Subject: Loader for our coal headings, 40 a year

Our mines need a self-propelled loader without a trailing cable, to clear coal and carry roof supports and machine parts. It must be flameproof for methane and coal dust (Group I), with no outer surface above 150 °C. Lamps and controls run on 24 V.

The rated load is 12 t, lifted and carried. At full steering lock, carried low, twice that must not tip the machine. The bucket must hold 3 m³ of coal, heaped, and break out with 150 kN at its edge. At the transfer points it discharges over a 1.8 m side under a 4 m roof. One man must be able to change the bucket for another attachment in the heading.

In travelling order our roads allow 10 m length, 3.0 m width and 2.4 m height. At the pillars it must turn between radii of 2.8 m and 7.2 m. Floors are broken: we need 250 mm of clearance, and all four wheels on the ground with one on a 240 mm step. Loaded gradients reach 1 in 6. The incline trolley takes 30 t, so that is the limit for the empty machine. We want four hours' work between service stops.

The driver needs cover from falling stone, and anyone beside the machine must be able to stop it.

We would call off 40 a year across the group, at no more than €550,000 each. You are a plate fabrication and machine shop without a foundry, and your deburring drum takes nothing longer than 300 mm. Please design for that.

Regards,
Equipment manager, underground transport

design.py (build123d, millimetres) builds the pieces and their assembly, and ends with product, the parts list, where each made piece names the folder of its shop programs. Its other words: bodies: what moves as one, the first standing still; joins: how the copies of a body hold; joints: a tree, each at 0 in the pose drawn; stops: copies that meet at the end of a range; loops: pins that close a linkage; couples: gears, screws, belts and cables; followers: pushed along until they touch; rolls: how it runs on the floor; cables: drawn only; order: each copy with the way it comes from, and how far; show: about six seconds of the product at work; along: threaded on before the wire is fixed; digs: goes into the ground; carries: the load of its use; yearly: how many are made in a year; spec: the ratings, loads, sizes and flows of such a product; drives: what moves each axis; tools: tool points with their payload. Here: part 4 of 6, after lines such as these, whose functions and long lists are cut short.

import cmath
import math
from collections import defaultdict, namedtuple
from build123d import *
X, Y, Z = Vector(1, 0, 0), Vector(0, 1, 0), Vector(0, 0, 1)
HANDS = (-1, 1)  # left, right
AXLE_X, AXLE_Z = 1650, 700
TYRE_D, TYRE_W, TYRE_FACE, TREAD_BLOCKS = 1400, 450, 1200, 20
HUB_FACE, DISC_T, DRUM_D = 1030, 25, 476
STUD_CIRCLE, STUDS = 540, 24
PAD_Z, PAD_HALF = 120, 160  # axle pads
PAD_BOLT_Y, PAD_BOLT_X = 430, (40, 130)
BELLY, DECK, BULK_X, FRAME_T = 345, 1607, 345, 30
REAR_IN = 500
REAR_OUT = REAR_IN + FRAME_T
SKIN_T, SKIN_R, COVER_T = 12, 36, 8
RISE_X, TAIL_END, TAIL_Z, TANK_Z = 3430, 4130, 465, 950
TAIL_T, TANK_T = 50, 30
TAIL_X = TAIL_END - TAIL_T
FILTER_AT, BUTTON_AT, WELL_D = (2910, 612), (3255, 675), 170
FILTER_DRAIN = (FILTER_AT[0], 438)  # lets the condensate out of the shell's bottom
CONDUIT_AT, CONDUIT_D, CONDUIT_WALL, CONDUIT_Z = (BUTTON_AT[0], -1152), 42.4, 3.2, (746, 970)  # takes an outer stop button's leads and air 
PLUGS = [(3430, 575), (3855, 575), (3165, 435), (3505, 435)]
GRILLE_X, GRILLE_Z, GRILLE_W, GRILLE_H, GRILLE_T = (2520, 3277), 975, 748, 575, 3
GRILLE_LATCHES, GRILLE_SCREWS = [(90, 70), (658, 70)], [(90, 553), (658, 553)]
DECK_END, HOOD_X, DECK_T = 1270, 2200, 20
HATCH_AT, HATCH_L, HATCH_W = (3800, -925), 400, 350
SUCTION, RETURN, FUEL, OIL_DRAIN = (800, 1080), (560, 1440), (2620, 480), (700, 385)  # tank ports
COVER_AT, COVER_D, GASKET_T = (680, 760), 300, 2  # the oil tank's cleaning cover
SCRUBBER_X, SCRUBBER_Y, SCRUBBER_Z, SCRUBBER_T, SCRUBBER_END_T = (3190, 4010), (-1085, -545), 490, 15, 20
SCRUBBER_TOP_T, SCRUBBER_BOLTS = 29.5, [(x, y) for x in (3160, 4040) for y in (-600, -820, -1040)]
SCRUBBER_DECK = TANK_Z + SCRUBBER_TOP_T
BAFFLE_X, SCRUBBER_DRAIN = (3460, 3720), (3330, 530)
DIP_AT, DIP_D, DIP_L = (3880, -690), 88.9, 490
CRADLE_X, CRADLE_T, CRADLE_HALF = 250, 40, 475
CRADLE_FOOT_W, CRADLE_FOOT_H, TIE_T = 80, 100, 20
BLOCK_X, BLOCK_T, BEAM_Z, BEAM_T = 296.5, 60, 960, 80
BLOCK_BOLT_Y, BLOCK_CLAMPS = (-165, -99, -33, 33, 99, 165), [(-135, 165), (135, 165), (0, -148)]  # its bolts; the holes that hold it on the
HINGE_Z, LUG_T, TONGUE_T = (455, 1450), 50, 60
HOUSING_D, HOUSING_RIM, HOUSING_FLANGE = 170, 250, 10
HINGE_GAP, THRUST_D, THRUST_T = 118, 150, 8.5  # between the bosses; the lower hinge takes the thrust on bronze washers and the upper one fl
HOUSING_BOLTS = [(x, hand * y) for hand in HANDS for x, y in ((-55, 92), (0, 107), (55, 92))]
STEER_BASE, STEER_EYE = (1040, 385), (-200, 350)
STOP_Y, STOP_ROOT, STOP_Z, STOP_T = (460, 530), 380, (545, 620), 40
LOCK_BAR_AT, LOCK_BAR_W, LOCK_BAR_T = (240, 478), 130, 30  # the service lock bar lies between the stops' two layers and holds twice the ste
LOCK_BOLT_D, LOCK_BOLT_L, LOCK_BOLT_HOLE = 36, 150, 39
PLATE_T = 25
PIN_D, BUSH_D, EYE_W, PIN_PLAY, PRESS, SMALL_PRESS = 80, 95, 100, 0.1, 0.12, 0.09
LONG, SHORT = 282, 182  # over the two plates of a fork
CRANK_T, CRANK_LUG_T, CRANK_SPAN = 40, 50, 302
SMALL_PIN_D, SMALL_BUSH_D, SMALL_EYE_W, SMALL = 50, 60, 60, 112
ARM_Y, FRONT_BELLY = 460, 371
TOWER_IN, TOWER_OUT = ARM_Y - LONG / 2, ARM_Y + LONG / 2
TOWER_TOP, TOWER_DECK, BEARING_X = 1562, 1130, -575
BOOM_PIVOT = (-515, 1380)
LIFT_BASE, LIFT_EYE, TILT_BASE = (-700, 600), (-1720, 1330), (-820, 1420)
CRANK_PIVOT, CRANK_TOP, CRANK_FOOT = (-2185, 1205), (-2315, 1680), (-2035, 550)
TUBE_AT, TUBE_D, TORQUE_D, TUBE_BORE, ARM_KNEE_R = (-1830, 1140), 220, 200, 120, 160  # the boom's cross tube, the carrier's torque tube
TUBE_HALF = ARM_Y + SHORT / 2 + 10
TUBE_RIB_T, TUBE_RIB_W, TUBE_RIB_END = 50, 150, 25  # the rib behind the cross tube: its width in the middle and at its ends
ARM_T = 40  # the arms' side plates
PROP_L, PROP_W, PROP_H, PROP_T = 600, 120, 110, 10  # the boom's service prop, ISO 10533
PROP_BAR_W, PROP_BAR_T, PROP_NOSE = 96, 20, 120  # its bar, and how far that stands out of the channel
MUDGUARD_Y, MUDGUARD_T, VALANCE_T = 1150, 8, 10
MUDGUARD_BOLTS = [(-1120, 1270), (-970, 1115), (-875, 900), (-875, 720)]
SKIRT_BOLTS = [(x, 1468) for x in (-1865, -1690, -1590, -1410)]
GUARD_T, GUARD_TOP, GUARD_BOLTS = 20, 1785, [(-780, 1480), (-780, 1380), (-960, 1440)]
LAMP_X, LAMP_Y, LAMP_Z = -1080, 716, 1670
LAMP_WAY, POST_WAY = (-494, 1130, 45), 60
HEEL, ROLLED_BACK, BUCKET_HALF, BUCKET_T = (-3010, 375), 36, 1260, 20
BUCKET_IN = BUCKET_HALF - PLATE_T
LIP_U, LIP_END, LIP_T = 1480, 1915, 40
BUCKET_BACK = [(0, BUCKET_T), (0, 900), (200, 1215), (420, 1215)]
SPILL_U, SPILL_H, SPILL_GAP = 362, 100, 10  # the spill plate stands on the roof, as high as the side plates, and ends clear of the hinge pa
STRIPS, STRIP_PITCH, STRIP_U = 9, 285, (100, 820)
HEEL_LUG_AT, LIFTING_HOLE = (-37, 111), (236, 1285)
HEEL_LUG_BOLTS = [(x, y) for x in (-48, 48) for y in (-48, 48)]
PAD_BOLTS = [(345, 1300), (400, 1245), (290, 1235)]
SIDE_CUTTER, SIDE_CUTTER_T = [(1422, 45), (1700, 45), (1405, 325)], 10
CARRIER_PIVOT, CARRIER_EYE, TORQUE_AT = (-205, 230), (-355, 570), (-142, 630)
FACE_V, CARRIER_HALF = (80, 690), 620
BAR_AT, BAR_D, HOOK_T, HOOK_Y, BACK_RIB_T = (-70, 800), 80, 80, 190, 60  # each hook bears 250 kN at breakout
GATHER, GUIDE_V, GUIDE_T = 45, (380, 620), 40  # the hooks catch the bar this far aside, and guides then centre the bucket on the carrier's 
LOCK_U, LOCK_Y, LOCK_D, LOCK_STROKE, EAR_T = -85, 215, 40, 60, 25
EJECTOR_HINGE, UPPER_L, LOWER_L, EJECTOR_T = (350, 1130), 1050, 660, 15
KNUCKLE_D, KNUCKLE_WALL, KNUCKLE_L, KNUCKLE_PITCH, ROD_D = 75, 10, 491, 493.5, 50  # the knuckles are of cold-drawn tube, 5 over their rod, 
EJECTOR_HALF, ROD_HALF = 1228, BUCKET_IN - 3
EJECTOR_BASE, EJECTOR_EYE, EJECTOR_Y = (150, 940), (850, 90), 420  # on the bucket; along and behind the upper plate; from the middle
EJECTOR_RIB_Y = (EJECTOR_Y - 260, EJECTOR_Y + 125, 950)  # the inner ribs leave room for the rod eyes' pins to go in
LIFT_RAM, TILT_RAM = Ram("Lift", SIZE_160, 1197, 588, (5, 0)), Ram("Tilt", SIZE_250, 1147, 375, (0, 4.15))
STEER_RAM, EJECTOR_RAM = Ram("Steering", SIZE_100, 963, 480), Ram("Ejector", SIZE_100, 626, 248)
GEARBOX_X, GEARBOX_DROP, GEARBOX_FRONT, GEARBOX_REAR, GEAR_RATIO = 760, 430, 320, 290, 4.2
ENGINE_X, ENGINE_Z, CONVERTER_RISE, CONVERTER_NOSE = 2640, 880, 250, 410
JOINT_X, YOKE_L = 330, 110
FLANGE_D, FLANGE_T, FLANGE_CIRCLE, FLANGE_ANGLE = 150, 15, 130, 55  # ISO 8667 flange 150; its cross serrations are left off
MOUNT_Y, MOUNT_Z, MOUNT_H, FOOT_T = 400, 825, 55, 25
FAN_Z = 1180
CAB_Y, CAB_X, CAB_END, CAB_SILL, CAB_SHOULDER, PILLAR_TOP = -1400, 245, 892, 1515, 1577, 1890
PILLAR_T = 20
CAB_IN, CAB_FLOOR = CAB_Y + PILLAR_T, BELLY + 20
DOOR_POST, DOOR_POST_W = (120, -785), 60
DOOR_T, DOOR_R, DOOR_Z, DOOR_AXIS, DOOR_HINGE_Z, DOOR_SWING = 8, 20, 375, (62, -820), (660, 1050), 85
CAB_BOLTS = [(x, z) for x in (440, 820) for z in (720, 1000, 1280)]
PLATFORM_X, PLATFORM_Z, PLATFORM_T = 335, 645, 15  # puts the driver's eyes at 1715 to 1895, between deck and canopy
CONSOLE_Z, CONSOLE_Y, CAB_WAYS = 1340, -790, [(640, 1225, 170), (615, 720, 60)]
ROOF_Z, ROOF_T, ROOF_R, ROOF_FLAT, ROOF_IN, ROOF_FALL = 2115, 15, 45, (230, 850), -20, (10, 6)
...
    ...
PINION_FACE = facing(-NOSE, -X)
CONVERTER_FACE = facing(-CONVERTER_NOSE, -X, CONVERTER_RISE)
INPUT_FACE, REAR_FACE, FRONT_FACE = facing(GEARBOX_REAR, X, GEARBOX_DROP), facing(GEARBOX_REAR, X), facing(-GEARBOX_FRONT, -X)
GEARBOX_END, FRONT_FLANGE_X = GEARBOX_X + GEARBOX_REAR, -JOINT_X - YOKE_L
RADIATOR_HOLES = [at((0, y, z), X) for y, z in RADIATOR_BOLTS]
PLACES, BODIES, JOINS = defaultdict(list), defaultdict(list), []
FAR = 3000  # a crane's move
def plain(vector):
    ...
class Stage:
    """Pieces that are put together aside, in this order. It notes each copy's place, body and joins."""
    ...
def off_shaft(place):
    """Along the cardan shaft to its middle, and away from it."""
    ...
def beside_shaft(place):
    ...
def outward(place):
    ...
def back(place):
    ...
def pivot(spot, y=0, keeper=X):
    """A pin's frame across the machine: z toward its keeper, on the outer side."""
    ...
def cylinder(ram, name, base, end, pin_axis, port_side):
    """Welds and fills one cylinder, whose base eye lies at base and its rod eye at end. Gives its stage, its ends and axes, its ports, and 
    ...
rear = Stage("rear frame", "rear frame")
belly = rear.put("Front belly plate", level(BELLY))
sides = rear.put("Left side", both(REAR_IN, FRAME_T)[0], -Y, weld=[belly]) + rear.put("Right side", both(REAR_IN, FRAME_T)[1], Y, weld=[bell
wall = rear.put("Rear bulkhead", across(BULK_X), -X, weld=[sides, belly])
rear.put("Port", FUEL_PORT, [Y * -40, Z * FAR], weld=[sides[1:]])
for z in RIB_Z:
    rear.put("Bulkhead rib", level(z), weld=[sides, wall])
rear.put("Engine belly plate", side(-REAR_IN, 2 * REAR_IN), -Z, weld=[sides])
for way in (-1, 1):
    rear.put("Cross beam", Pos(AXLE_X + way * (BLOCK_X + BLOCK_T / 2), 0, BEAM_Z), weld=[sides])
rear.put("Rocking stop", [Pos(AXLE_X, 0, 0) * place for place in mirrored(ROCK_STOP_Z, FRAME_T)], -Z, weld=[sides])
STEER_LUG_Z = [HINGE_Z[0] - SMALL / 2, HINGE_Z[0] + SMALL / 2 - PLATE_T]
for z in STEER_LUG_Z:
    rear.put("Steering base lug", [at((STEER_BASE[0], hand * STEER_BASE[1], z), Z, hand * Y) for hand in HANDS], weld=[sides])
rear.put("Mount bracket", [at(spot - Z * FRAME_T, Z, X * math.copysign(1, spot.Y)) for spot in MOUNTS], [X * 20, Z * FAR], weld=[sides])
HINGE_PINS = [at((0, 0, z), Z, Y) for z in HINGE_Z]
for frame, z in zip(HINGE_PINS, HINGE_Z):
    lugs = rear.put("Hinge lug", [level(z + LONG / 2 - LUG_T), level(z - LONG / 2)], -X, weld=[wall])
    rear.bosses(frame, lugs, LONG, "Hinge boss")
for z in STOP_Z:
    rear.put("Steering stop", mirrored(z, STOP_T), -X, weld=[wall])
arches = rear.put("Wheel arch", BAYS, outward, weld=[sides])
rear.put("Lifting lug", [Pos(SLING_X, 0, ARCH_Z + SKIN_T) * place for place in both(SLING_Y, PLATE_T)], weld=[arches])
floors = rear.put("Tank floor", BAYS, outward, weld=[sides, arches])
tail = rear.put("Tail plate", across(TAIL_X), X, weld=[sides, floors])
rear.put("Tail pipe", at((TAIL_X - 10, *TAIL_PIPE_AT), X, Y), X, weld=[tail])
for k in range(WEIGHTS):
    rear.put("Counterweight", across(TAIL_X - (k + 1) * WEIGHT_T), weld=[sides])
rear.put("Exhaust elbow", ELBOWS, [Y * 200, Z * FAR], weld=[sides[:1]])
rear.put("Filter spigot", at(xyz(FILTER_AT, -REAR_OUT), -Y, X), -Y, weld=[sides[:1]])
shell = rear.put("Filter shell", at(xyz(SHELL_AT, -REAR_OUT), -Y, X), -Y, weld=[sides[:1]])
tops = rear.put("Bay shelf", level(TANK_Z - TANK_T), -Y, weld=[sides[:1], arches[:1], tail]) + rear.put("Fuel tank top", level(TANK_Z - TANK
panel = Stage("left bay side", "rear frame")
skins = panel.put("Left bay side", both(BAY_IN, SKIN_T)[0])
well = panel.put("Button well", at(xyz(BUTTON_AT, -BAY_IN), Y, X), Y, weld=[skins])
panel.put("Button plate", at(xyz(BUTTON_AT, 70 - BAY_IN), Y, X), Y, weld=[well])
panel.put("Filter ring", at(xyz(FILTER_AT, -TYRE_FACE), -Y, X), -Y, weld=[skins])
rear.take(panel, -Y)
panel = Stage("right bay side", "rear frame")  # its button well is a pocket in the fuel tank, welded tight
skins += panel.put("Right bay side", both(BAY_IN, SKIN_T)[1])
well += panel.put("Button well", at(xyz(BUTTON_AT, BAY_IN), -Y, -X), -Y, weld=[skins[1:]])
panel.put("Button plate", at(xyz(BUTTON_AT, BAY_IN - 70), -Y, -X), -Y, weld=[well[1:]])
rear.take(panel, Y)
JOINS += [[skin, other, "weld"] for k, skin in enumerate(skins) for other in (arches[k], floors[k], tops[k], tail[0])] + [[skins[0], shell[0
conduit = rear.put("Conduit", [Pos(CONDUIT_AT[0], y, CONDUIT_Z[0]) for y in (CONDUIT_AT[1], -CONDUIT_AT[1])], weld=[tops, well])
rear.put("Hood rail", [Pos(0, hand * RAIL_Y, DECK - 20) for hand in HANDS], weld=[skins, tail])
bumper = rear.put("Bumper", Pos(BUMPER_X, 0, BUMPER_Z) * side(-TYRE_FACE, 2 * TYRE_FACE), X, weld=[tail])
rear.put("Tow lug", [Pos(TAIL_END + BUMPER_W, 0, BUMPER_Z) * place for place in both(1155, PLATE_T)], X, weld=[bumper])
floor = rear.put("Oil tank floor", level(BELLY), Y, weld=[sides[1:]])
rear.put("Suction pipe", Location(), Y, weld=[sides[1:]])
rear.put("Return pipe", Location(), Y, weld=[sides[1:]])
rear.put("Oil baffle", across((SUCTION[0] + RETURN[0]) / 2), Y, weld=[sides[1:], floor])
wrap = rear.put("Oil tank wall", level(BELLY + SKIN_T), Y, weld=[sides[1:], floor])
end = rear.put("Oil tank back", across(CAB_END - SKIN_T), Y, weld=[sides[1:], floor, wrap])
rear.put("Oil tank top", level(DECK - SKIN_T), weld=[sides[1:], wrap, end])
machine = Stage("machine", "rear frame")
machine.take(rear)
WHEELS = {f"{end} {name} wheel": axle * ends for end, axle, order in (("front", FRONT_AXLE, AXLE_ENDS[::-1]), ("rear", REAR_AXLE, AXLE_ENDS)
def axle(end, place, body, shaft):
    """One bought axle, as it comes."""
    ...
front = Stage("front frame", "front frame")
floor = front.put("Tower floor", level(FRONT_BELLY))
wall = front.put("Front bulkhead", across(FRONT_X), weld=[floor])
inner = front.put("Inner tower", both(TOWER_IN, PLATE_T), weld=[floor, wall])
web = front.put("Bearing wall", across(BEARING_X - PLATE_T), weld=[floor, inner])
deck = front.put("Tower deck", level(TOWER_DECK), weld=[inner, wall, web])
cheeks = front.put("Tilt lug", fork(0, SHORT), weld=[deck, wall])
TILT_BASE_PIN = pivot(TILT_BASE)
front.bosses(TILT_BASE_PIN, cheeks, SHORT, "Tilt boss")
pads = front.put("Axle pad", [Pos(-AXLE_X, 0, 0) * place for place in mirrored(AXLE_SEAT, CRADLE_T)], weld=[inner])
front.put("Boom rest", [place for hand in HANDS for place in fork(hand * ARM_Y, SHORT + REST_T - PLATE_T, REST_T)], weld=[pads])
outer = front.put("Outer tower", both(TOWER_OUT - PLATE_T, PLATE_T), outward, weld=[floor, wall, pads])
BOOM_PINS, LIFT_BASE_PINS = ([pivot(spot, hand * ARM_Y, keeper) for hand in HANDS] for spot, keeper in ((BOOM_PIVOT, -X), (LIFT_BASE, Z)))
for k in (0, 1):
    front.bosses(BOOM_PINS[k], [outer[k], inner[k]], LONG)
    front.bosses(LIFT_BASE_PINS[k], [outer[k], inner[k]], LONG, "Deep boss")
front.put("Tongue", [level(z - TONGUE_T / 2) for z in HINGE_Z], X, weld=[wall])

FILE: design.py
for z in STEER_LUG_Z:
    front.put("Steering eye lug", [at((STEER_EYE[0], hand * STEER_EYE[1], z), Z, -X) for hand in HANDS], X, weld=[wall])
for z in STOP_Z:
    front.put("Steering stop", [Rot(0, 0, 180) * place for place in mirrored(z, STOP_T)], X, weld=[wall])
for z in HINGE_Z:
    cartridge = Stage(f"hinge bearing {z}", "front frame")
    housing = cartridge.put("Bearing housing", level(z))
    rings = cartridge.list("Ball outer", level(z)) + cartridge.list("Ball inner", level(z), "rear frame")
    cartridge.step(rings, Z, 100)
    JOINS.append([rings[0], housing[0], "press"])
    cartridge.put("Bearing cap", level(z + TONGUE_T / 2 + HOUSING_FLANGE), Z, 50)
    front.take(cartridge, Z, 120)
    front.bolt(16, 45, on(level(z), HOUSING_BOLTS, TONGUE_T / 2 + 2 * HOUSING_FLANGE))
front.put("Thrust washer", [at((0, 0, HINGE_Z[0] + hand * HINGE_GAP / 2), Z * -hand, X) for hand in HANDS], back, 20, "rear frame")
front.step(front.list("Centre bearing", UNITS["Centre bearing"].places) + front.list("Front shaft", Pos(FRONT_FLANGE_X, 0, AXLE_Z), "front shaft"), X, 1200)
front.bolt(16, 35, feet("Centre bearing"), UNIT_FOOT, out=[X * 1000])
front.unit("Manifold", way=X, travel=600)
front.take(axle("front", FRONT_AXLE, "front frame", "front shaft"), -Z)
front.bolt(24, 80, [FRONT_AXLE * hole for hole in PAD_HOLES], CRADLE_T)
front.bolt(12, 30, flange_holes(FRONT_AXLE * PINION_FACE), FLANGE_T, "front shaft", beside_shaft)

# The rear axle in its cradle
rocker = axle("rear", REAR_AXLE, "cradle", "output shaft")
for k, turn in enumerate((REAR_AXLE * Rot(0, 0, 180), REAR_AXLE)):
    half, along = Stage(f"cradle half {k + 1}", "cradle"), axis_of(turn, X)
    yoke = half.put("Cradle plate", turn * across(CRADLE_X))
    half.put("Trunnion", turn * facing(CRADLE_X, X), along, 200, weld=[yoke])
    half.put("Cradle foot", [turn * place for place in both(PAD_BOLT_Y - CRADLE_FOOT_W / 2, CRADLE_FOOT_W)], weld=[yoke])
    rocker.take(half, along, 600)
    support = Stage(f"trunnion block {k + 1}", "rear frame")
    seat = support.put("Trunnion block", turn * across(BLOCK_X))
    support.put("Trunnion bush", turn * facing(BLOCK_X, X), -along, 100, press=[seat])
    support.put("Nipple", turn * across(BLOCK_X) * BLOCK_NIPPLE, axis_of, 10)
    rocker.take(support, along, 400)
rocker.put("Cradle tie", [REAR_AXLE * Pos(0, hand * PAD_BOLT_Y, PAD_Z + CRADLE_FOOT_H) for hand in HANDS])
rocker.bolt(24, 160, [REAR_AXLE * hole for hole in PAD_HOLES], CRADLE_FOOT_H + TIE_T)
machine.take(rocker, -Z)
machine.bolt(24, 110, [Pos(AXLE_X + way * (BLOCK_X + BLOCK_T / 2), y, BEAM_Z + BEAM_T) for way in (-1, 1) for y in BLOCK_BOLT_Y])

# Steering cylinders, gearbox, engine and shafts
STEERING = [cylinder(STEER_RAM, name + " steering", Vector(STEER_BASE[0], hand * STEER_BASE[1], HINGE_Z[0]), Vector(STEER_EYE[0], hand * STEER_EYE[1], HINGE_Z[0]), Z, -hand * Y)
            for name, hand in zip(("left", "right"), HANDS)]
for ram, hand in zip(STEERING, HANDS):
    machine.take(ram.stage, ram.along, 1600)
    machine.pin(SMALL_PIN, at(ram.base, Z, hand * Y), "rear frame")
machine.put("Plug", at(xyz(FILTER_DRAIN, -REAR_IN), Y), [Y * 250, Z * FAR])
machine.put("Rubber mount", [Pos(spot) for spot in MOUNTS], Z, 40)
machine.step(machine.list("Gearbox", GEARBOX) + machine.list("Input shaft", GEARBOX, "input shaft") + machine.list("Clutch shaft", GEARBOX, "clutch shaft") + machine.list("Output shaft", GEARBOX, "output shaft"),
             [Z * 30, X * 110, Z * FAR])
machine.put("Rear shaft", Pos(GEARBOX_END, 0, AXLE_Z), [Y * 200, Z * 1500], body="output shaft")
machine.bolt(12, 30, flange_holes(GEARBOX * REAR_FACE) + flange_holes(REAR_AXLE * PINION_FACE), FLANGE_T, "output shaft", beside_shaft)
power = Stage("power pack", "rear frame")
power.step(power.list("Engine", ENGINE) + power.list("Converter", ENGINE) + power.list("Crankshaft", ENGINE, "crankshaft") + power.list("Converter shaft", ENGINE, "input shaft"), Z)
for name in ("Pump", "Air starter", "Compressor", "Alternator", "Intake arrester"):
    power.unit(name, travel=60)
power.put("Temperature probe", COOLANT_PROBE, Z, 100)
machine.take(power)
machine.bolt(16, 45, [Pos(spot) for spot in MOUNTS], MOUNT_H + FOOT_T)
machine.step(machine.list("Radiator", COOLER) + machine.list("Fan motor", COOLER) + machine.list("Fan", COOLER, "fan"), Z)
machine.bolt(12, 70, [COOLER * hole for hole in RADIATOR_HOLES], TAIL_T)
machine.put("Upper shaft", Pos(GEARBOX_END, 0, AXLE_Z + GEARBOX_DROP), body="input shaft")
machine.bolt(12, 30, flange_holes(GEARBOX * INPUT_FACE) + flange_holes(ENGINE * CONVERTER_FACE), FLANGE_T, "input shaft", beside_shaft)
REAR_JOINT, FRONT_JOINT = Pos(JOINT_X, 0, AXLE_Z), Pos(-JOINT_X, 0, AXLE_Z) * Rot(0, 0, 180)
QUARTER = Rot(0, 0, 180) * Rot(90, 0, 0)
machine.step(machine.list("Flange yoke", REAR_JOINT, "output shaft") + machine.list("Spider", REAR_JOINT, "rear spider") + machine.list("Slip sleeve", REAR_JOINT * QUARTER, "slip sleeve")
             + machine.list("Slip shaft", FRONT_JOINT * QUARTER, "slip shaft") + machine.list("Spider", FRONT_JOINT, "front spider") + machine.list("Flange yoke", FRONT_JOINT, "front shaft"), -X)
machine.bolt(12, 30, flange_holes(GEARBOX * FRONT_FACE), FLANGE_T, "output shaft", off_shaft)

# The frames are pinned together
machine.take(front, -X)
machine.pin(HINGE_PIN, HINGE_PINS[0], "rear frame", -1)
machine.pin(HINGE_PIN, HINGE_PINS[1], "rear frame")
for ram in STEERING:
    machine.pin(SMALL_PIN, at(ram.end, Z, -X), "front frame")
machine.bolt(12, 30, flange_holes(facing(FRONT_FLANGE_X, X, AXLE_Z)), FLANGE_T, "front shaft", off_shaft)
for x, body in ((LOCK_BAR_AT[0], "rear frame"), (-LOCK_BAR_AT[0], "front frame")):  # parked in the left stops
    machine.put("Lock bolt", Pos(x, -LOCK_BAR_AT[1], STOP_Z[1] + STOP_T), Z, LOCK_BOLT_L + 5, body)
    machine.put("Lock nut", at((x, -LOCK_BAR_AT[1], STOP_Z[0]), -Z, X), -Z, 40, body)

# Valves, air, exhaust, fire system and the control box
for name in ("Main valve", "Cable cleat", "Accumulator", "Brake valve"):
    for k in range(len(UNITS[name].places)):
        machine.unit(name, k, way=lambda place: [axis_of(place) * 10, Z * 1000], out=lambda place: [axis_of(place) * 200, Z * 1000])
scrubber = Stage("scrubber", "rear frame")
floor = scrubber.put("Scrubber floor", level(SCRUBBER_Z))
ends = scrubber.put("Scrubber end", [across(SCRUBBER_X[0]), across(SCRUBBER_X[1] - SCRUBBER_END_T)], weld=[floor])
walls = [scrubber.put(piece, side(y, SCRUBBER_T), weld=[floor, ends]) for piece, y in (("Scrubber side", SCRUBBER_Y[0]), ("Scrubber back", SCRUBBER_Y[1] - SCRUBBER_T))]
scrubber.put("Scrubber baffle", [Pos(x, sum(SCRUBBER_Y) / 2, 0) * Rot(0, 0, 180 * k) * across(-SKIN_T / 2) for k, x in enumerate(BAFFLE_X)], weld=[floor, *walls])
lid = scrubber.put("Scrubber top", level(TANK_Z), weld=[ends, *walls])
DIP_TOP = Vector(*DIP_AT, SCRUBBER_DECK + 50)
scrubber.put("Dip pipe", Pos(DIP_TOP - Z * DIP_L), weld=[lid])
scrubber.put("Plug", at(xyz(SCRUBBER_DRAIN, SCRUBBER_Y[1]), Y), Y, 30)
machine.take(scrubber)
machine.bolt(16, 45, on(level(SCRUBBER_DECK), SCRUBBER_BOLTS))
for name in ("Exhaust arrester", "Air filter", "Air receiver", "Fire bottle", "Isolator", "Filler", "Filler breather", "Methane sensor", "Tail lamp"):
    machine.unit(name)
TANK_COVER = Pos(*COVER_AT, DECK + 0.8 * GASKET_T)
machine.put("Tank gasket", Pos(*COVER_AT, DECK))
machine.put("Tank cover", TANK_COVER)
machine.bolt(10, 20, on(TANK_COVER, TANK_COVER_BOLTS), COVER_T)
machine.put("Plug", at((CAB_END, *OIL_DRAIN), X), X, 30)
machine.unit("Work lamp", 4, 5)
machine.put("Conduit bush", [at((CONDUIT_AT[0], y, z), hand * Z) for y in (CONDUIT_AT[1], -CONDUIT_AT[1]) for z, hand in zip(CONDUIT_Z, HANDS)], axis_of, 12, press=[conduit])
machine.unit("Stop button", 1, 2)
machine.put("Temperature probe", PROBES[0], Z, 100)
machine.put("Level probe", PROBES[1], Z, 400)
FILTER_MOUTH = at(xyz(FILTER_AT, -TYRE_FACE), -Y, X)
machine.put("Filter element", at(xyz(FILTER_AT, -REAR_OUT), -Y, X), -Y)
machine.put("Filter lid", FILTER_MOUTH, -Y)
machine.put("Button screw M8x20", on(FILTER_MOUTH, FILTER_LID_BOLTS, COVER_T), -Y, 30)
machine.put("Plug", [at(xyz(spot, hand * TYRE_FACE), hand * Y) for hand in HANDS for spot in PLUGS], outward, 30)
control = Stage("control box", "rear frame")
base = control.put("Box base", BOX)
BOX_FLOOR = BOX * level(BOX_BASE)
tube = control.put("Box wall", BOX_FLOOR, weld=[base])
control.put("Box flange", BOX_FLOOR * level(BOX_H), weld=[tube])
control.put("Cable gland", [BOX_FLOOR * place for place in GLAND_PLACES], Y, 30)
BOARD = BOX_FLOOR * Pos(0, BOARD_Y, BOARD_LIFT)
control.put("Standoff", on(BOARD, BOARD_HOLES, -BOARD_LIFT), Z, 300)
control.put("Shutdown board", BOARD, Z, 300)
control.put("Board screw", on(BOARD, BOARD_HOLES, BOARD_T), Z, 300)
control.put("Box lid", BOX_FLOOR * level(BOX_H + BOX_FLANGE))
control.bolt(12, 40, on(BOX_FLOOR, BOX_BOLTS, BOX_H + BOX_FLANGE + BOX_LID))
machine.take(control)
machine.bolt(12, 35, feet("Box base"), BOX_BASE)

# The cab, welded and furnished; its door; the covers; the canopy
cab = Stage("cab", "rear frame")
floor = cab.put("Cab floor", level(BELLY))
pillar = cab.put("Cab side", side(CAB_Y, PILLAR_T), -Y, weld=[floor])
jamb = cab.put("Jamb", across(CAB_X), weld=[floor, pillar])
cab.put("Door stop", DOOR_EDGE, weld=[floor, jamb])
end = cab.put("Cab back", across(CAB_END - SKIN_T), weld=[floor, pillar])
cab.put("Cab shoulder", level(CAB_SHOULDER - SKIN_T), weld=[pillar, end])
post = cab.put("Door post", Pos(*DOOR_POST, CAB_FLOOR), weld=[floor])
wall = cab.put("Cab wall", level(CAB_FLOOR), weld=[floor, end, post])
riser = cab.put("Riser", across(PLATFORM_X), weld=[floor, pillar])
cab.put("Seat platform", level(PLATFORM_Z - PLATFORM_T), weld=[riser, pillar, end, wall])
cab.put("Console", level(CONSOLE_Z - SKIN_T), weld=[wall, end])
DOOR_HINGES = [Pos(*DOOR_AXIS, z) for z in DOOR_HINGE_Z]
cab.put("Hinge pintle", DOOR_HINGES, -X, 200, weld=[post])
cab.unit("Pedal", way=[Z * 20, Y * -250, Z * 2000], out=[Y * -250, Z * 2000])
cab.unit("Door switch", way=lambda place: [axis_of(place) * 10, Z * 2000], out=lambda place: [axis_of(place) * 80, Z * 2000])
cab.unit("Seat")
for name, which in CONTROLS.items():
    cab.unit(name, *which)
door = Stage("door", "door")
leaf = door.put("Door", level(DOOR_Z))
door.put("Door grille", level(CAB_SILL), weld=[leaf])
door.put("Door handle", Location(), -X - Y * 0.45, 200, weld=[leaf])
door.put("Hinge socket", DOOR_HINGES, -X, 200, weld=[leaf])
detent = door.list("Detent case", DETENT) + door.list("Detent pin", DETENT, "door detent")
door.step(detent, X, 100)
JOINS.append([detent[0], leaf[0], "weld"])
door.step(door.list("Door bolt case", DOOR_BOLT) + door.list("Door bolt", DOOR_BOLT, "door bolt"), -DOOR_OUT, 300)
door.put("Button screw M10x20", DOOR_SCREWS, axis_of, 30)
cab.take(door, [Z * 60, (-X * 0.5 - Y) * 900])
machine.take(cab, -Y)
machine.bolt(16, 35, [at((x, -REAR_OUT, z), -Y) for x, z in CAB_BOLTS], SKIN_T, out=[Y * -255, Z * 2000])
for x, z, d in CAB_WAYS:
    machine.put(f"Grommet {d}x{FRAME_T + SKIN_T}", at((x, -REAR_IN, z), -Y), Y, 50)
machine.put("Deck", level(DECK))
machine.put(f"Grommet {POST_WAY}x{DECK_T}", Pos(POST_X[0], POST_Y, DECK), Z, 50)
machine.bolt(12, 40, on(level(DECK), DECK_BOLTS), DECK_T)
machine.put("Middle cover", level(DECK))
machine.put("Hood", level(DECK))
machine.bolt(12, 25, on(level(DECK), COVER_BOLTS + HOOD_BOLTS), COVER_T)
machine.put("Hatch", Pos(*HATCH_AT, DECK + COVER_T))
machine.bolt(8, 35, on(level(DECK + COVER_T), HATCH_BOLTS), PLATE_T)
GRILLES = [Pos(x, 0, GRILLE_Z) * place for place in both(TYRE_FACE, GRILLE_T) for x in GRILLE_X]
machine.put("Grille", GRILLES, outward)
for piece, spots in (("Latch", GRILLE_LATCHES), ("Button screw M10x16", GRILLE_SCREWS)):
    machine.put(piece, [at((x + u, hand * (TYRE_FACE + GRILLE_T), GRILLE_Z + v), hand * Y, X) for hand in HANDS for x in GRILLE_X for u, v in spots], outward, 30)
canopy = Stage("canopy", "rear frame")
roof = canopy.put("Roof", side(ROOF_IN - ROOF_W, ROOF_W))
slider = canopy.put("Slider", side(CAB_IN, 20), -Z, weld=[roof])
posts = canopy.put("Canopy post", [Pos(x, POST_Y, POST_Z) for x in POST_X], -Z, weld=[roof])
canopy.put("Roof beam", [at((x + hand * (POST_W + BEAM_W) / 2, CAB_IN + 20, ROOF_Z - BEAM_H / 2), Y, X) for x, hand in zip(POST_X, HANDS)], -Z, weld=[roof, slider, posts])
canopy.put("Roof rim", [flap * at((0, inset, -RIM_W / 2), X, Y) for flap, inset in zip(ROOF_FLAPS, (RIM_W / 2, -RIM_W / 2))], -Z, weld=[roof])
canopy.put("Post foot", [Pos(x, POST_Y, DECK + DECK_T) for x in POST_X], -Z, weld=[posts])
canopy.put("Lamp bar", across(POST_X[0] - POST_W / 2 - SKIN_T), -X, weld=[posts[:1]])
canopy.put("Height plate", side(CAB_Y, PILLAR_T), -Y)
canopy.bolt(20, 40, [at(xyz(spot, CAB_Y), -Y) for spot in HEIGHT_BOLTS])
canopy.unit("Work lamp", 2, 3)
machine.take(canopy)
machine.bolt(16, 30, on(level(POST_Z), POST_FEET))
machine.bolt(16, 40, [at(xyz(spot, CAB_IN + 20), Y) for spot in SLIDER_BOLTS], out=lambda place: [Y * 400, Z * (1850 - place.position.Z), X * FAR])

# The boom, with its bellcrank
boom = Stage("boom", "boom")
LIFT_EYE_PINS = [pivot(LIFT_EYE, hand * ARM_Y, Z) for hand in HANDS]
CRANK_AXIS = pivot(CRANK_PIVOT, 0, Z)
tube = boom.put("Cross tube", at(xyz(TUBE_AT, -TUBE_HALF), Y, X))
boom.plugs(xyz(TUBE_AT), TUBE_HALF, tube)
cheeks = boom.put("Crank lug", fork(0, CRANK_SPAN, CRANK_LUG_T), outward, weld=[tube])
webs = boom.put("Boom web", [at(xyz(TUBE_AT), TUBE_WAY.cross(Y) * hand, TUBE_WAY) * level(-PLATE_T / 2) for hand in HANDS], TUBE_WAY, weld=[tube, cheeks])
boom.put("Tube rib", at(xyz(TUBE_AT), Y.cross(TUBE_WAY), -TUBE_WAY) * level(-TUBE_RIB_T / 2), -TUBE_WAY, weld=[tube, cheeks])
boom.bosses(CRANK_AXIS, cheeks, CRANK_SPAN, "Crank boss")
sleeves = []
for k, (name, hand) in enumerate(zip(("left", "right"), HANDS)):
    arm, y = Stage(name + " arm", "boom"), hand * ARM_Y
    plates = arm.put("Arm side", fork(y, SHORT, ARM_T)[0])
    closers = [copy for piece, (start, end) in (("Arm belly", ARM_BELLY), ("Arm shin", ARM_SHIN))
               for copy in arm.put(piece, at(xyz(start, y), (xyz(end) - xyz(start)).cross(-Y), xyz(end) - xyz(start)) * Pos(30, 0, 12), -hand * Y, weld=[plates])]
    plates += arm.put("Arm side", fork(y, SHORT, ARM_T)[1], -hand * Y, weld=[closers])
    top = arm.put("Arm top", side(y - SHORT / 2 - 10, SHORT + 20), Z - X, weld=[plates])
    arm.put("Roll back pad", Pos(0, y, 0) * ROLL_PAD, axis_of, 30, weld=[top])
    arm.bolt(16, 30, [Pos(0, y, 0) * place for place in ARM_BOLTS])
    arm.bosses(LIFT_EYE_PINS[k], plates)
    sleeves += [(spot, y, arm.sleeve(spot, y, plates)) for spot in (BOOM_PIVOT, BOOM_TIP)]
    boom.take(arm, hand * Y)
    JOINS += [[plates[0], tube[0], "weld"], [plates[1], tube[0], "weld"], [plates[1], webs[k], "weld"]]
for seat in sleeves:
    boom.bushes(*seat)
crank = Stage("bellcrank", "bellcrank")
CRANK_TOP_PIN, CRANK_FOOT_PIN = pivot(CRANK_TOP, 0, -Z), pivot(CRANK_FOOT, 0, Z)
plates = crank.put("Bellcrank plate", fork(0, SHORT, CRANK_T), outward)
seat = crank.sleeve(CRANK_PIVOT, 0, plates, "Crank sleeve")
for frame in (CRANK_TOP_PIN, CRANK_FOOT_PIN):
    crank.bosses(frame, plates, SHORT, "Tilt boss")
crank.bushes(CRANK_PIVOT, 0, seat, "Crank bush")
boom.take(crank, -X)
boom.pin(CRANK_PIN, CRANK_AXIS, "boom")

LIFTS = [cylinder(LIFT_RAM, name + " lift", xyz(LIFT_BASE, hand * ARM_Y), xyz(LIFT_EYE, hand * ARM_Y), Y, Z) for name, hand in zip(("left", "right"), HANDS)]
for ram, frame in zip(LIFTS, LIFT_BASE_PINS):
    machine.take(ram.stage, ram.along)
    machine.pin(LONG_PIN, frame, "front frame")
TILT = cylinder(TILT_RAM, "tilt", xyz(TILT_BASE), xyz(CRANK_TOP), Y, -Z)
machine.take(TILT.stage)
machine.pin(TILT_PIN, TILT_BASE_PIN, "front frame", out=[Y * -20, Z * 1000])
machine.take(boom, [LIFTS[0].along * 370, X * -FAR])
for frame, eye_frame in zip(BOOM_PINS, LIFT_EYE_PINS):
    machine.pin(LONG_PIN, frame, "front frame")
    machine.pin(SHORT_PIN, eye_frame, "boom")
machine.pin(TILT_PIN, CRANK_TOP_PIN, "bellcrank")

# The carrier and its link
FORWARD, UPRIGHT = axis_of(BUCKET, X), axis_of(BUCKET)
carrier = Stage("carrier", "carrier")
TIP_PINS, LINK_PIN = [pivot(BOOM_TIP, hand * ARM_Y, UPRIGHT) for hand in HANDS], pivot(LINK_EYE, 0, -UPRIGHT)
face = carrier.put("Carrier face", BUCKET * across(-PLATE_T))
cheeks = carrier.put("Link lug", bucket_both(SHORT / 2 - PLATE_T, PLATE_T), -FORWARD, weld=[face])
carrier.bosses(LINK_PIN, cheeks, SHORT, "Tilt boss")
for frame, hand in zip(TIP_PINS, HANDS):
    lugs = carrier.put("Pivot lug", [bucket_side(hand * y - PLATE_T / 2, PLATE_T) for y in (TOWER_OUT - PLATE_T / 2, TOWER_IN + PLATE_T / 2)], -FORWARD, weld=[face])
    carrier.bosses(frame, lugs, LONG)
    cheeks += lugs
tube = Stage("torque tube", "carrier")
spine = tube.put("Torque tube", at(in_bucket(*TORQUE_AT, -TORQUE_HALF), Y, X))
tube.plugs(in_bucket(*TORQUE_AT), TORQUE_HALF, spine)
carrier.take(tube, -Y)
JOINS += [[spine[0], cheek, "weld"] for cheek in cheeks[:2] + cheeks[3::2]]
carrier.put("Top bar", at(in_bucket(*BAR_AT, -CARRIER_HALF), Y, X), -Y, weld=[cheeks])
carrier.put("Lock guide", [BUCKET * Pos(0, -hand * LOCK_Y, FACE_V[0]) for hand in HANDS], -FORWARD, weld=[face])
link = Stage("link", "link")
bar = link.put("Link", at((xyz(CRANK_FOOT) + xyz(LINK_EYE)) / 2, Y, xyz(CRANK_FOOT) - xyz(LINK_EYE)) * level(-EYE_W / 2))
link.put("Tilt bush", [at(xyz(spot), Y, X) for spot in (LINK_EYE, CRANK_FOOT)], Y, 110, press=[bar])
carrier.take(link, X)
carrier.pin(TILT_PIN, LINK_PIN, "carrier", out=[Y * -30, FORWARD * -1000])

# The bucket and its ejector; wear steel and S690QL are welded with preheat
bucket = Stage("bucket", "carrier")
floor = bucket.put("Bucket floor", BUCKET, UPRIGHT)
lip = bucket.put("Lip", BUCKET * Pos(LIP_U, 0, BUCKET_T - LIP_T), FORWARD, weld=[floor])
strips = bucket.put("Wear strip", [BUCKET * Pos(STRIP_U[0], (k - (STRIPS - 1) / 2) * STRIP_PITCH, -PLATE_T) for k in range(STRIPS)], -UPRIGHT, weld=[floor])
bucket.put("Heel shoe", BUCKET * Pos(STRIP_U[0], 0, -2 * PLATE_T), -UPRIGHT, weld=[strips])
walls = bucket.put("Bucket side", bucket_both(BUCKET_IN, PLATE_T), outward, weld=[floor, lip])
bucket.put("Side cutter", bucket_both(BUCKET_HALF, SIDE_CUTTER_T), outward, weld=[walls])
spans = [bucket_span(start, end) * level(-BUCKET_T) for start, end in zip(BUCKET_BACK, BUCKET_BACK[1:])]

rear_wall = bucket.put("Bucket back", spans[0], -FORWARD, weld=[floor, walls])
shoulder = bucket.put("Bucket shoulder", spans[1], UPRIGHT, weld=[walls, rear_wall])
ribs = bucket.put("Back rib", bucket_both(HOOK_Y + (HOOK_T - BACK_RIB_T) / 2, BACK_RIB_T), FORWARD, weld=[floor, rear_wall, shoulder])


def small_forks(point, keeper, outboard):
    """For the two ejector cylinders: the places of the four lugs, and those of the two pins, whose keepers lie outboard (1) or toward the middle (-1)."""
    lugs = [at(point + Y * hand * EJECTOR_Y, -Y, keeper) * level(z) for hand in HANDS for z in (-SMALL / 2, SMALL / 2 - PLATE_T)]
    return lugs, [at(point + Y * hand * EJECTOR_Y, outboard * hand * Y, keeper) for hand in HANDS]


lugs, EJECTOR_PINS = small_forks(in_bucket(*EJECTOR_BASE), axis_of(spans[1]), 1)
bucket.put("Ejector base lug", lugs, back(spans[1]), 300, weld=[shoulder])
bucket_roof = bucket.put("Bucket roof", spans[2] * level(BUCKET_T), UPRIGHT, weld=[walls, shoulder, ribs])
bucket.put("Spill plate", BUCKET * at((SPILL_U, 0, BUCKET_BACK[3][1] + BUCKET_T), X, Z), UPRIGHT, weld=[bucket_roof])
bucket.put("Hook", bucket_both(HOOK_Y, HOOK_T), -FORWARD, weld=[rear_wall, shoulder])
bucket.put("Bucket guide", [BUCKET * place for v in GUIDE_V for place in mirrored(v, GUIDE_T)], -FORWARD, weld=[rear_wall])
bucket.put("Lock ear", [BUCKET * Pos(0, -hand * LOCK_Y, FACE_V[0] - EAR_T - 6) for hand in HANDS], -FORWARD, weld=[rear_wall])
upper, lower = Stage("upper ejector", "upper ejector"), Stage("lower ejector", "lower ejector")


def knuckles(stage, frame, x, rows, plate):
    """Those that turn on their rod get a grease nipple. Gives the others' tapped holes."""
    places = [frame * at((x, row * KNUCKLE_PITCH - KNUCKLE_L / 2, 0), Y, X) for row in rows]
    stage.put("Knuckle", places, axis_of(frame, X) * (1 if x else -1), 100, weld=[plate])
    holes = [place * KNUCKLE_NIPPLE for place in places]
    return holes if x else stage.put("Nipple", holes, axis_of, 12)


plate = upper.put("Upper ejector plate", UPPER * Pos(KNUCKLE_GAP, 0, -EJECTOR_T / 2))
knuckles(upper, UPPER, 0, range(-2, 3), plate)
knee = knuckles(upper, UPPER, UPPER_L, (-2, 0, 2), plate)
BEHIND = UPPER * Rot(180, 0, 0)
upper.put("Ejector rib", [BEHIND * level(EJECTOR_T / 2) * place for y in EJECTOR_RIB_Y for place in both(y, EJECTOR_T)], back(UPPER), weld=[plate])
lugs, EJECTOR_EYE_PINS = small_forks((BEHIND * Pos(EJECTOR_EYE[0], 0, EJECTOR_EYE[1])).position, axis_of(UPPER), -1)
upper.put("Ejector eye lug", lugs, back(UPPER), weld=[plate])
plate = lower.put("Lower ejector plate", LOWER * Pos(KNUCKLE_GAP, 0, -EJECTOR_T / 2))
knuckles(lower, LOWER, 0, (-1, 1), plate)
lower.put("Knee rod", at(in_bucket(*SCRAPER, -ROD_HALF), Y, X), FORWARD, weld=[plate])
upper.take(lower, FORWARD)
upper.put("Knee washer", [UPPER * at((UPPER_L, row * KNUCKLE_PITCH / 2 - 1, 0), Y, X) for row in (-3, -1, 1, 3)], -FORWARD)
upper.put("Knee rod", at(in_bucket(*KNEE, -ROD_HALF), Y, X), -Y)
upper.put("Set screw", [hole * level((ROD_D - KNUCKLE_D) / 2) for hole in knee], axis_of, 20)
EJECTORS = [cylinder(EJECTOR_RAM, name + " ejector", base.position, end.position, Y, -hand * Y) for name, hand, base, end in zip(("left", "right"), HANDS, EJECTOR_PINS, EJECTOR_EYE_PINS)]
for ram, frame in zip(EJECTORS, EJECTOR_EYE_PINS):
    upper.take(ram.stage, back(UPPER))
    upper.pin(SMALL_PIN, frame, "upper ejector", out=[axis_of(frame) * 15, back(UPPER) * 600])
bucket.take(upper, FORWARD)
for frame in EJECTOR_PINS:
    bucket.pin(SMALL_PIN, frame, "carrier", out=[axis_of(frame) * 30, axis_of(spans[1]) * 600])
bucket.put("Hinge rod", at(in_bucket(*EJECTOR_HINGE, 0.5 - BUCKET_HALF), Y, X), -Y)
bucket.put("Hinge pad", bucket_both(BUCKET_HALF, SKIN_T), outward)
bucket.put("Heel lug", [place * Pos(*HEEL_LUG_AT, 0) for place in bucket_both(BUCKET_HALF, SKIN_T)], outward)
SIDE_BOLTS = PAD_BOLTS + [(HEEL_LUG_AT[0] + u, HEEL_LUG_AT[1] + v) for u, v in HEEL_LUG_BOLTS]
bucket.bolt(16, 35, [at(in_bucket(u, v, hand * BUCKET_HALF), hand * Y) for hand in HANDS for u, v in SIDE_BOLTS], SKIN_T)
carrier.take(bucket, [UPRIGHT.rotate(Axis.Y, 20) * 130, FORWARD * FAR], turn={"at": plain(in_bucket(*BAR_AT)), "axis": [0, 1, 0], "angle": 20})
for place, name in zip(UNITS["Lock cylinder"].places, ("left", "right")):
    carrier.step(carrier.list("Lock cylinder", place) + carrier.list("Lock pin", place, name + " lock pin"), [UPRIGHT * 75, FORWARD * -800])
carrier.bolt(12, 35, feet("Lock cylinder"), UNIT_FOOT)
machine.take(carrier, -X)
for frame in TIP_PINS:
    machine.pin(LONG_PIN, frame, "carrier")
machine.pin(TILT_PIN, CRANK_FOOT_PIN, "bellcrank", out=[Y * -30, Z * -1000])

# Mudguards, lamps and wheels
for k, (name, hand) in enumerate(zip(("left", "right"), HANDS)):
    wing = Stage(name + " mudguard", "front frame")
    sheet = wing.put("Mudguard", both(TOWER_OUT, MUDGUARD_Y - TOWER_OUT)[k])
    wing.put("Mudguard flange", both(TOWER_OUT, MUDGUARD_T)[k], -hand * Y, weld=[sheet])
    wing.put("Valance", both(MUDGUARD_Y - VALANCE_T, VALANCE_T)[k], hand * Y, weld=[sheet])
    wing.put("Stowage pad", [spot * level(-MUDGUARD_T - PLATE_T) for spot in feet(("Lock bar", "Boom prop")[k])], back, 50, weld=[sheet])
    wing.put("Skirt", both(MUDGUARD_Y, 6)[k], hand * Y)
    wing.bolt(10, 16, [at(xyz(spot, hand * MUDGUARD_Y), hand * Y) for spot in SKIRT_BOLTS], 6)
    machine.take(wing, hand * Y)
    machine.bolt(16, 30, [at(xyz(spot, hand * TOWER_OUT), hand * Y) for spot in MUDGUARD_BOLTS], MUDGUARD_T, "front frame")
    guard = Stage(name + " lamp guard", "front frame")
    cheek = guard.put("Lamp guard", both(TOWER_OUT, GUARD_T)[k])
    seat = guard.put("Lamp plate", UNITS["Work lamp"].places[k] * level(-SKIN_T), hand * Y, weld=[cheek])
    guard.put("Lamp roof", mirrored(LAMP_Z + 95, SKIN_T)[k], hand * Y, weld=[cheek, seat])
    guard.unit("Work lamp", k, travel=400)
    machine.take(guard, hand * Y)
    machine.bolt(16, 45, [at(xyz(spot, hand * TOWER_OUT), hand * Y) for spot in GUARD_BOLTS], GUARD_T, "front frame")
machine.put(f"Grommet {LAMP_WAY[2]}x{PLATE_T}", [at(xyz(LAMP_WAY, hand * TOWER_OUT), -hand * Y) for hand in HANDS], outward, 40, "front frame")
machine.put("Lock bar", UNITS["Lock bar"].places, axis_of, 200, "front frame")
machine.bolt(24, 60, feet("Lock bar"), LOCK_BAR_T, "front frame")
prop, PROP_PLACE = Stage("boom prop", "front frame"), UNITS["Boom prop"].places[0]
channel = prop.put("Boom prop", PROP_PLACE * across(-PROP_L / 2))
prop.put("Prop bar", PROP_PLACE * level(PROP_T), axis_of, 200, weld=[channel])
machine.take(prop, Y, 600)
machine.bolt(24, 60, feet("Boom prop"), PROP_T + PROP_BAR_T, "front frame")
for name, frame in WHEELS.items():
    machine.step(machine.list("Rim", frame, name) + machine.list("Tyre", frame * level(TYRE_FACE - TYRE_W / 2), name), axis_of(frame))
    machine.put("Wheel nut", on(frame, ring_of(STUDS, STUD_CIRCLE), HUB_FACE + DISC_T), axis_of, 200, name)


# ---------------------------------------------------------------- Cables and hoses

CABLES = []
HOSE, PILOT, AIR = 28, 16, 10  # three-quarter inch; three-eighths; quarter


def lay(d, *way, finish="black rubber"):
    """A cable or hose round these corners, each on the body last named, with bends of four diameters where there is room.
    A corner that stands twice lies on the axis between two bodies."""
    body, corners = "rear frame", []
    for item in way:
        if isinstance(item, str):
            body = item
        elif corners and corners[-1][1] == Vector(item):
            corners[-1][0][1] = body
        else:
            corners.append(([body, body], Vector(item)))
    runs = [b - a for (_, a), (_, b) in zip(corners, corners[1:])]
    halves = [0, *(math.tan(math.radians(a.get_angle(b)) / 2) for a, b in zip(runs, runs[1:])), 0]
    through = []
    for k, (bodies, corner) in enumerate(corners):
        legs = [(j, runs[j]) for j in (k - 1, k) if 0 <= j < len(runs)]
        radius = min(4 * d, *(0.98 * run.length / (halves[j] + halves[j + 1] or 1e-9) for j, run in legs))
        through += [[bodies[j == k], plain(corner + run.normalized() * radius * halves[k] * (1 if j == k else -1)), plain(run.normalized())] for j, run in legs[:2 if halves[k] > 0.01 else 1]]
    CABLES.append({"d": d, "finish": finish, "through": through})


def from_box(socket, out):
    """From a plug on the board through its gland, and so far out of the box."""
    x, z = GLANDS[socket]
    plug = Vector(SOCKETS[socket], BOARD_Y + BOARD_W / 2, BOARD_LIFT + BOARD_T + 4)
    return [(BOX_FLOOR * Pos(point)).position for point in (plug, plug + Y * 31, (x, BOX_W / 2 - 38, z), (x, BOX_W / 2 + out, z))]


def risen(socket, out, z):
    """Out of the box and up to a height; then over to the left main plate, under the covers."""
    way = from_box(socket, out)
    return [*way, Vector(way[-1].X, way[-1].Y, z), Vector(way[-1].X, LEAD_Y, z)]


def lead(*way):
    lay(LEAD, *way, finish="#e8b418 rubber")


def safe_lead(*way):
    """An intrinsically safe circuit, in its blue sheath."""
    lay(LEAD, *way, finish="#3a8fd8 rubber")


def from_isolator(x, z):
    return [(UNITS["Isolator"].places[0] * Pos(x, 60, height)).position for height in (150, z - TANK_Z)]


def along_lane(x, lane):
    way = from_isolator(x, LANES[lane])
    return [*way, Vector(way[-1].X, LEAD_Y, LANES[lane])]


def into_cab(column, row, z):
    """Down from a height beside the main plate, and through it and the cab's wall, under the console."""
    x, level_z, y = CAB_WAYS[0][0] + 28 * column, CAB_WAYS[0][1] + 28 * row, -REAR_IN + 95 - 30 * row
    return [Vector(x, y, z), Vector(x, y, level_z), Vector(x, -REAR_OUT - SKIN_T - 30, level_z)]


def under(name, k=0, x=0, y=0):
    """Up through the console into a control."""
    spot = UNITS[name].places[k].position + Vector(x, y)
    return [spot - Z * 65, spot]


def near(place, *moves):
    """A unit's terminal in its own frame, and the corners that lead away from it."""
    return [(place * Pos(point)).position for point in moves]


lead(*risen(0, 150, LANES[0]), (1365, LEAD_Y, LANES[0]), (1365, -430, 1470), (1365, -430, 1420), (1295, -430, 1420))  # brake valve
lead((1295, -450, 1440), (1330, -450, 1440), (1330, -450, 1490), (900, -450, 1490), *into_cab(2, 1, 1450), (872, -600, 1300), (872, -1372, 1300), (296, -1372, 1300),
     *near(UNITS["Door switch"].places[0], (100, 0, 90), (0, 0, 90), (0, 0, 50)))  # door switch, in series with the brake valve
lead(*risen(1, 120, LANES[1]), (760, LEAD_Y, LANES[1]), *into_cab(0, 1, 1480), *under("Stop button", 0, 0, 14))
safe_lead(*along_lane(-30, 4), (640, LEAD_Y, LANES[4]), *into_cab(-2, 1, 1480), *under("Display", 0, 0, -12))
safe_lead(*along_lane(0, 5), (600, LEAD_Y, LANES[5]), (556, -400, 1480), (556, -400, 1200), (310, -400, 1200), (310, -400, 1660), (220, -300, 1660), (220, -130, 1660))  # methane sensor
safe_lead(*from_isolator(30, 1540), (3590, -560, 1540), (3590, -40, 1540), *near(COOLANT_PROBE, (0, 0, 45)))
safe_lead((3085, -860, SCRUBBER_DECK + 30), *near(PROBES[0], (-10, 0, 30)))
safe_lead((3085, -845, 1070), (3200, -820, 1070), (3590, -820, 1070), *near(PROBES[1], (0, 0, 91), (0, 0, 45)))
lead(*from_box(8, 60), (2935, -715, 1070), (2935, -900, 1070), (2975, -900, 1070))  # the isolator's supply, trip contact and data pair
LAMP_HOLE = xyz(LAMP_WAY)


def to_front_lamp(hand, rise):
    """Between the towers, out through the hole, and up behind the guard."""
    way = [(-330, 480, 1200), (-430, 480, 1200), (LAMP_HOLE.X, 500, LAMP_HOLE.Z), (LAMP_HOLE.X, 660, LAMP_HOLE.Z), (-660, 660, LAMP_HOLE.Z), (-660, 660, LAMP_Z), (-960, LAMP_Y, LAMP_Z), (LAMP_X, LAMP_Y, LAMP_Z)]
    return [Vector(x + rise * (k in (4, 5)), hand * y, z + rise) for k, (x, y, z) in enumerate(way)]


lead(*risen(2, 90, LANES[2]), (620, LEAD_Y, LANES[2]), (556, -360, 1480), (556, -360, 1170), (300, -300, 1170), (40, -20, 1100), "front frame", (-240, -300, 1190), *to_front_lamp(-1, -6))
lead("front frame", *to_front_lamp(-1, 6)[:0:-1], (-310, -480, 1216), (-310, 480, 1206), *to_front_lamp(1, 0)[1:])
CAB_LAMP_X = POST_X[0] - POST_W / 2 - SKIN_T
lead(*risen(3, 150, LANES[3]), (700, LEAD_Y, LANES[3]), (560, POST_Y, LANES[0] - 15), (POST_X[0], POST_Y, LANES[0] - 15), (POST_X[0], POST_Y, CAB_LAMP_Z[0] - 5), (CAB_LAMP_X, POST_Y, CAB_LAMP_Z[0] - 5))
lead((CAB_LAMP_X, POST_Y, CAB_LAMP_Z[0] + 5), (POST_X[0] - 10, POST_Y, CAB_LAMP_Z[0] + 5), (POST_X[0] - 10, POST_Y, CAB_LAMP_Z[1]), (CAB_LAMP_X, POST_Y, CAB_LAMP_Z[1]))
lead(*from_box(4, 200), (2800, -310, 1070), (3150, -310, 1070), (3210, -260, 1070), (3270, -260, 1070))  # alternator
lead(*risen(5, 90, 1480)[:-1], (2740, 400, 1480), (2850, 355, 1310), (2945, 355, 1310))  # shut-off solenoid
lead(*from_box(7, 90), (3120, -685, 1035), (3120, CONDUIT_AT[1], 1035), (*CONDUIT_AT, 1035), (*CONDUIT_AT, BUTTON_AT[1] + 30))  # left outer stop button
TO_RIGHT = [(CONDUIT_AT[0], 1143, BUTTON_AT[1] + 30), (CONDUIT_AT[0], 1143, 1000), (3300, 1110, 1480), (3300, 1100, 1585)]
lead(*[(x, -y, z) for x, y, z in TO_RIGHT], *TO_RIGHT[::-1])  # from there under the hood to the right one, in series
TAIL_LAMPS = [[(place * Pos(shift, 0, 0)).position for shift in (7, -7)] for place in UNITS["Work lamp"].places[4:] + UNITS["Tail lamp"].places]
lead(*risen(6, 150, 1555)[:-1], (4020, -715, 1555), TAIL_LAMPS[0][0] - X * 110, TAIL_LAMPS[0][0])
for upper_lamp, lower_lamp in zip(TAIL_LAMPS, TAIL_LAMPS[2:]):
    lead(upper_lamp[1], upper_lamp[1] - X * 70, lower_lamp[0] - X * 70, lower_lamp[0])
lead(TAIL_LAMPS[2][1], TAIL_LAMPS[2][1] - X * 110, (3880, -560, 1590), (3880, 900, 1590), TAIL_LAMPS[3][1] - X * 110, TAIL_LAMPS[3][1])

# Oil: tank, pumps, main valve, accumulators and brake valve, fan motor, cooler
FAN_MOTOR_X, CORE_X = TAIL_X - 400, TAIL_X - 180
lay(76, SUCTION_PATH[0], xyz(SUCTION, 290), (1200, 290, 1105), (1600, 290, 1105), (1900, 210, 1200), (2250, 200, 1200), (2250, 200, 955))
lay(63, (2220, 125, ENGINE_Z), (2220, -125, ENGINE_Z))
lay(HOSE, (2200, 275, ENGINE_Z), (2200, 420, ENGINE_Z), (2200, 420, 1260), (1920, 420, 1260))
lay(HOSE, (2260, -275, ENGINE_Z), (2260, -420, ENGINE_Z), (2260, -420, 1300), (2130, -300, 1440), (2130, 420, 1440), (1920, 420, 1440))
lay(50, (1480, 375, RETURN[1]), xyz(RETURN, 375), RETURN_PATH[0])
lay(PILOT, (2160, -200, 955), (2160, -200, 1190), (2120, -390, 1190), (1990, -390, 1190))
lay(PILOT, (1510, -390, 1190), (1430, -390, 1190), (1430, -390, 1400), (1510, -390, 1400))
lay(PILOT, (1510, -420, 1210), (1360, -440, 1210), (1360, -440, 1370), (1295, -440, 1370))
lay(PILOT, (1250, -420, 1455), (1250, -420, 1525), (1400, -300, 1525), (1560, 200, 1525), (1560, 200, 1410), (1560, 350, 1410))  # the brake valve's drain
lay(20, (2220, -200, 955), (2220, -200, 1330), (2400, 0, 1520), (FAN_MOTOR_X, 20, 1520), (FAN_MOTOR_X, 20, FAN_Z + 54))
lay(20, (FAN_MOTOR_X, 57, FAN_Z), (FAN_MOTOR_X, 400, FAN_Z), (CORE_X, 400, FAN_Z))
lay(20, (CORE_X, 420, 1560), (3800, 420, 1560), (2400, 440, 1575), (1850, 440, 1575), (1850, 440, 1490))  # from the cooler to the main valve's tank line
lay(PILOT, (1230, -370, 1370), (1230, -250, 1370), (1560, -250, 1060), (AXLE_X, -310, 1000), "cradle", (AXLE_X, -310, AXLE_Z + 110))  # rear brakes

# Transmission oil: from the gearbox's sump to the converter's charge pump, on to the clutches, and through the cooler back to the gearbox
lay(32, (980, -110, 620), (1130, -130, 620), (1130, -130, 1095), (2100, -130, 1095), (2220, -130, 1045), (2330, -130, 1045))
lay(HOSE, (2520, 0, ENGINE_Z + 229), (2520, 0, 1400), (1150, 0, 1340), (900, 0, 1340))
lay(HOSE, (2400, 60, 1268), (2400, 130, 1500), (2700, 200, 1500), (CORE_X, 200, 1500))
lay(HOSE, (CORE_X, 250, 1500), (1100, 250, 1500), (940, 60, 1450), (940, 60, 1295))

# Pilot lines: supply from the brake valve; left joystick to steering and gears, right to boom and bucket, twin lever to ejector and lock; park valve.
lay(PILOT, (1205, -410, 1370), *into_cab(2, 0, 1370), *under("Joystick", 1, 0, 14))
for start, end in ((under("Joystick", 1, -14, -8), under("Park valve", 0, 14, -8)), (under("Park valve", 0, -14, -8), under("Twin lever", 0, 14, -8)), (under("Twin lever", 0, -14, 0), under("Joystick", 0, -14, -10))):
    lay(AIR, *start[::-1], *end)
lay(PILOT, (1620, 300, 1330), (1620, 100, 1485), (900, -100, 1485), *into_cab(-2, -1, 1420), *under("Joystick", 0, 12, -10))
lay(PILOT, (700, -90, 1340), (700, -200, 1340), *into_cab(-1, -1, 1340), *under("Joystick", 0, 10, 12))
lay(PILOT, (1540, 300, 1330), (1540, 150, 1400), (900, -200, 1420), *into_cab(2, -1, 1400), *under("Joystick", 1, 10, -10))
lay(PILOT, (1700, 300, 1330), (1700, 80, 1460), (900, -150, 1455), *into_cab(-2, 0, 1455), *under("Twin lever", 0, 4, 14))
lay(PILOT, (1205, -385, 1420), (900, -385, 1420), *into_cab(0, 0, 1420), *under("Park valve", 0, 0, 15))

# Pedals: supply and tank line, which run on from one to the other; the service brakes' line; the throttle's line to the injection pump
for z in (675, 697):
    lay(14, (538, -712, z), (692, -712, z))
lay(14, (750, -700, 675), (750, -620, 675), (626, -600, 709), (626, -360, 709), (1070, -360, 709), (1070, -455, 1100), (1070, -455, 1360), (1205, -455, 1360))
lay(14, (480, -700, 675), (480, -620, 675), (604, -600, 709), (604, -260, 709), (1040, -260, 709), (1040, -410, 1100), (1040, -410, 1440), (1205, -410, 1440))
lay(14, (520, -700, 697), (520, -650, 705), (604, -600, 731), (604, -300, 731), (1100, -300, 731), (1100, -440, 1100), (1100, -440, 1400), (1205, -440, 1400))
lay(14, (710, -700, 697), (710, -650, 705), (626, -600, 731), (626, -340, 731), (1130, -270, 760), (1130, -200, 1250), (2300, 240, 1330), (2760, 240, 1300), (2800, 240, 1130), (2890, 240, 1130))

# Steering: four hoses down behind the gearbox
for k, (ram, port) in enumerate((ram, port) for ram in STEERING for port in ram.ports):
    outlet, x, z, hand, mouth = 1500 + 30 * k, 1060 + 35 * k, 1116 - 18 * k, math.copysign(1, ram.base.Y), port.position
    lay(PILOT, (outlet, 460, 1170), (outlet, 460, z), (x, 460, z), (x, 200, 560), (x, hand * (200 - 40 * (k % 2)), 440 - 25 * (k % 2)), *([(mouth.X + 200, hand * 160, HINGE_Z[0])] * (k % 2)),
        ram.name + " barrel", mouth + axis_of(port) * 80, mouth)

# Eight lines cross over the centre hinge to the manifold: lift, tilt and ejector both ways, bucket lock, front brakes
MANIFOLD_BACK, MANIFOLD_FRONT = BEARING_X + 35, BEARING_X - PLATE_T - 10
for column in range(4):
    for z in (965, 1015):
        valve_y, y = 367 + 34 * column, 50 * column - 75
        start = [(1480, valve_y, z + 235), (720, valve_y, z + 235)] if (column, z) != (0, 1015) else [(1270, -370, 1440), (1270, 200, 1440), (1100, valve_y, z + 235), (720, valve_y, z + 235)]
        lay(HOSE, *start, (330, y + 190, z + 60), (20, y, z - 125), "front frame", (-330, y, z), (MANIFOLD_BACK, y, z))
for ram, hand in zip(LIFTS, HANDS):
    cap_end, rod_end = ram.ports
    lay(HOSE, "front frame", (MANIFOLD_FRONT, hand * 135, 965), (-790, hand * 135, 1010), (-770, hand * 340, 1010), ram.name + " barrel", *near(cap_end, (0, 0, 150), (0, 0, 0)))
    lay(HOSE, "front frame", (MANIFOLD_FRONT, hand * 95, 965), (-900, hand * 95, 950), (-900, hand * 340, 1000), ram.name + " barrel", *near(rod_end, (-420, 0, 50), (-200, 0, 100), (0, 0, 100), (0, 0, 0)))
cap_end, rod_end = TILT.ports
lay(HOSE, "front frame", (MANIFOLD_FRONT, -40, 965), (-900, -40, 965), (-1220, -40, 820), (-1260, -40, 1040), "tilt barrel", *near(cap_end, (0, 0, 100), (0, 0, 0)))
lay(HOSE, "front frame", (MANIFOLD_FRONT, 40, 965), (-900, 40, 965), (-1200, 50, 820), (-1260, 60, 1040), "tilt barrel", *near(rod_end, (-470, 130, 110), (-380, 150, -50), (-210, 60, 30), (0, 0, 165), (0, 0, 0)))
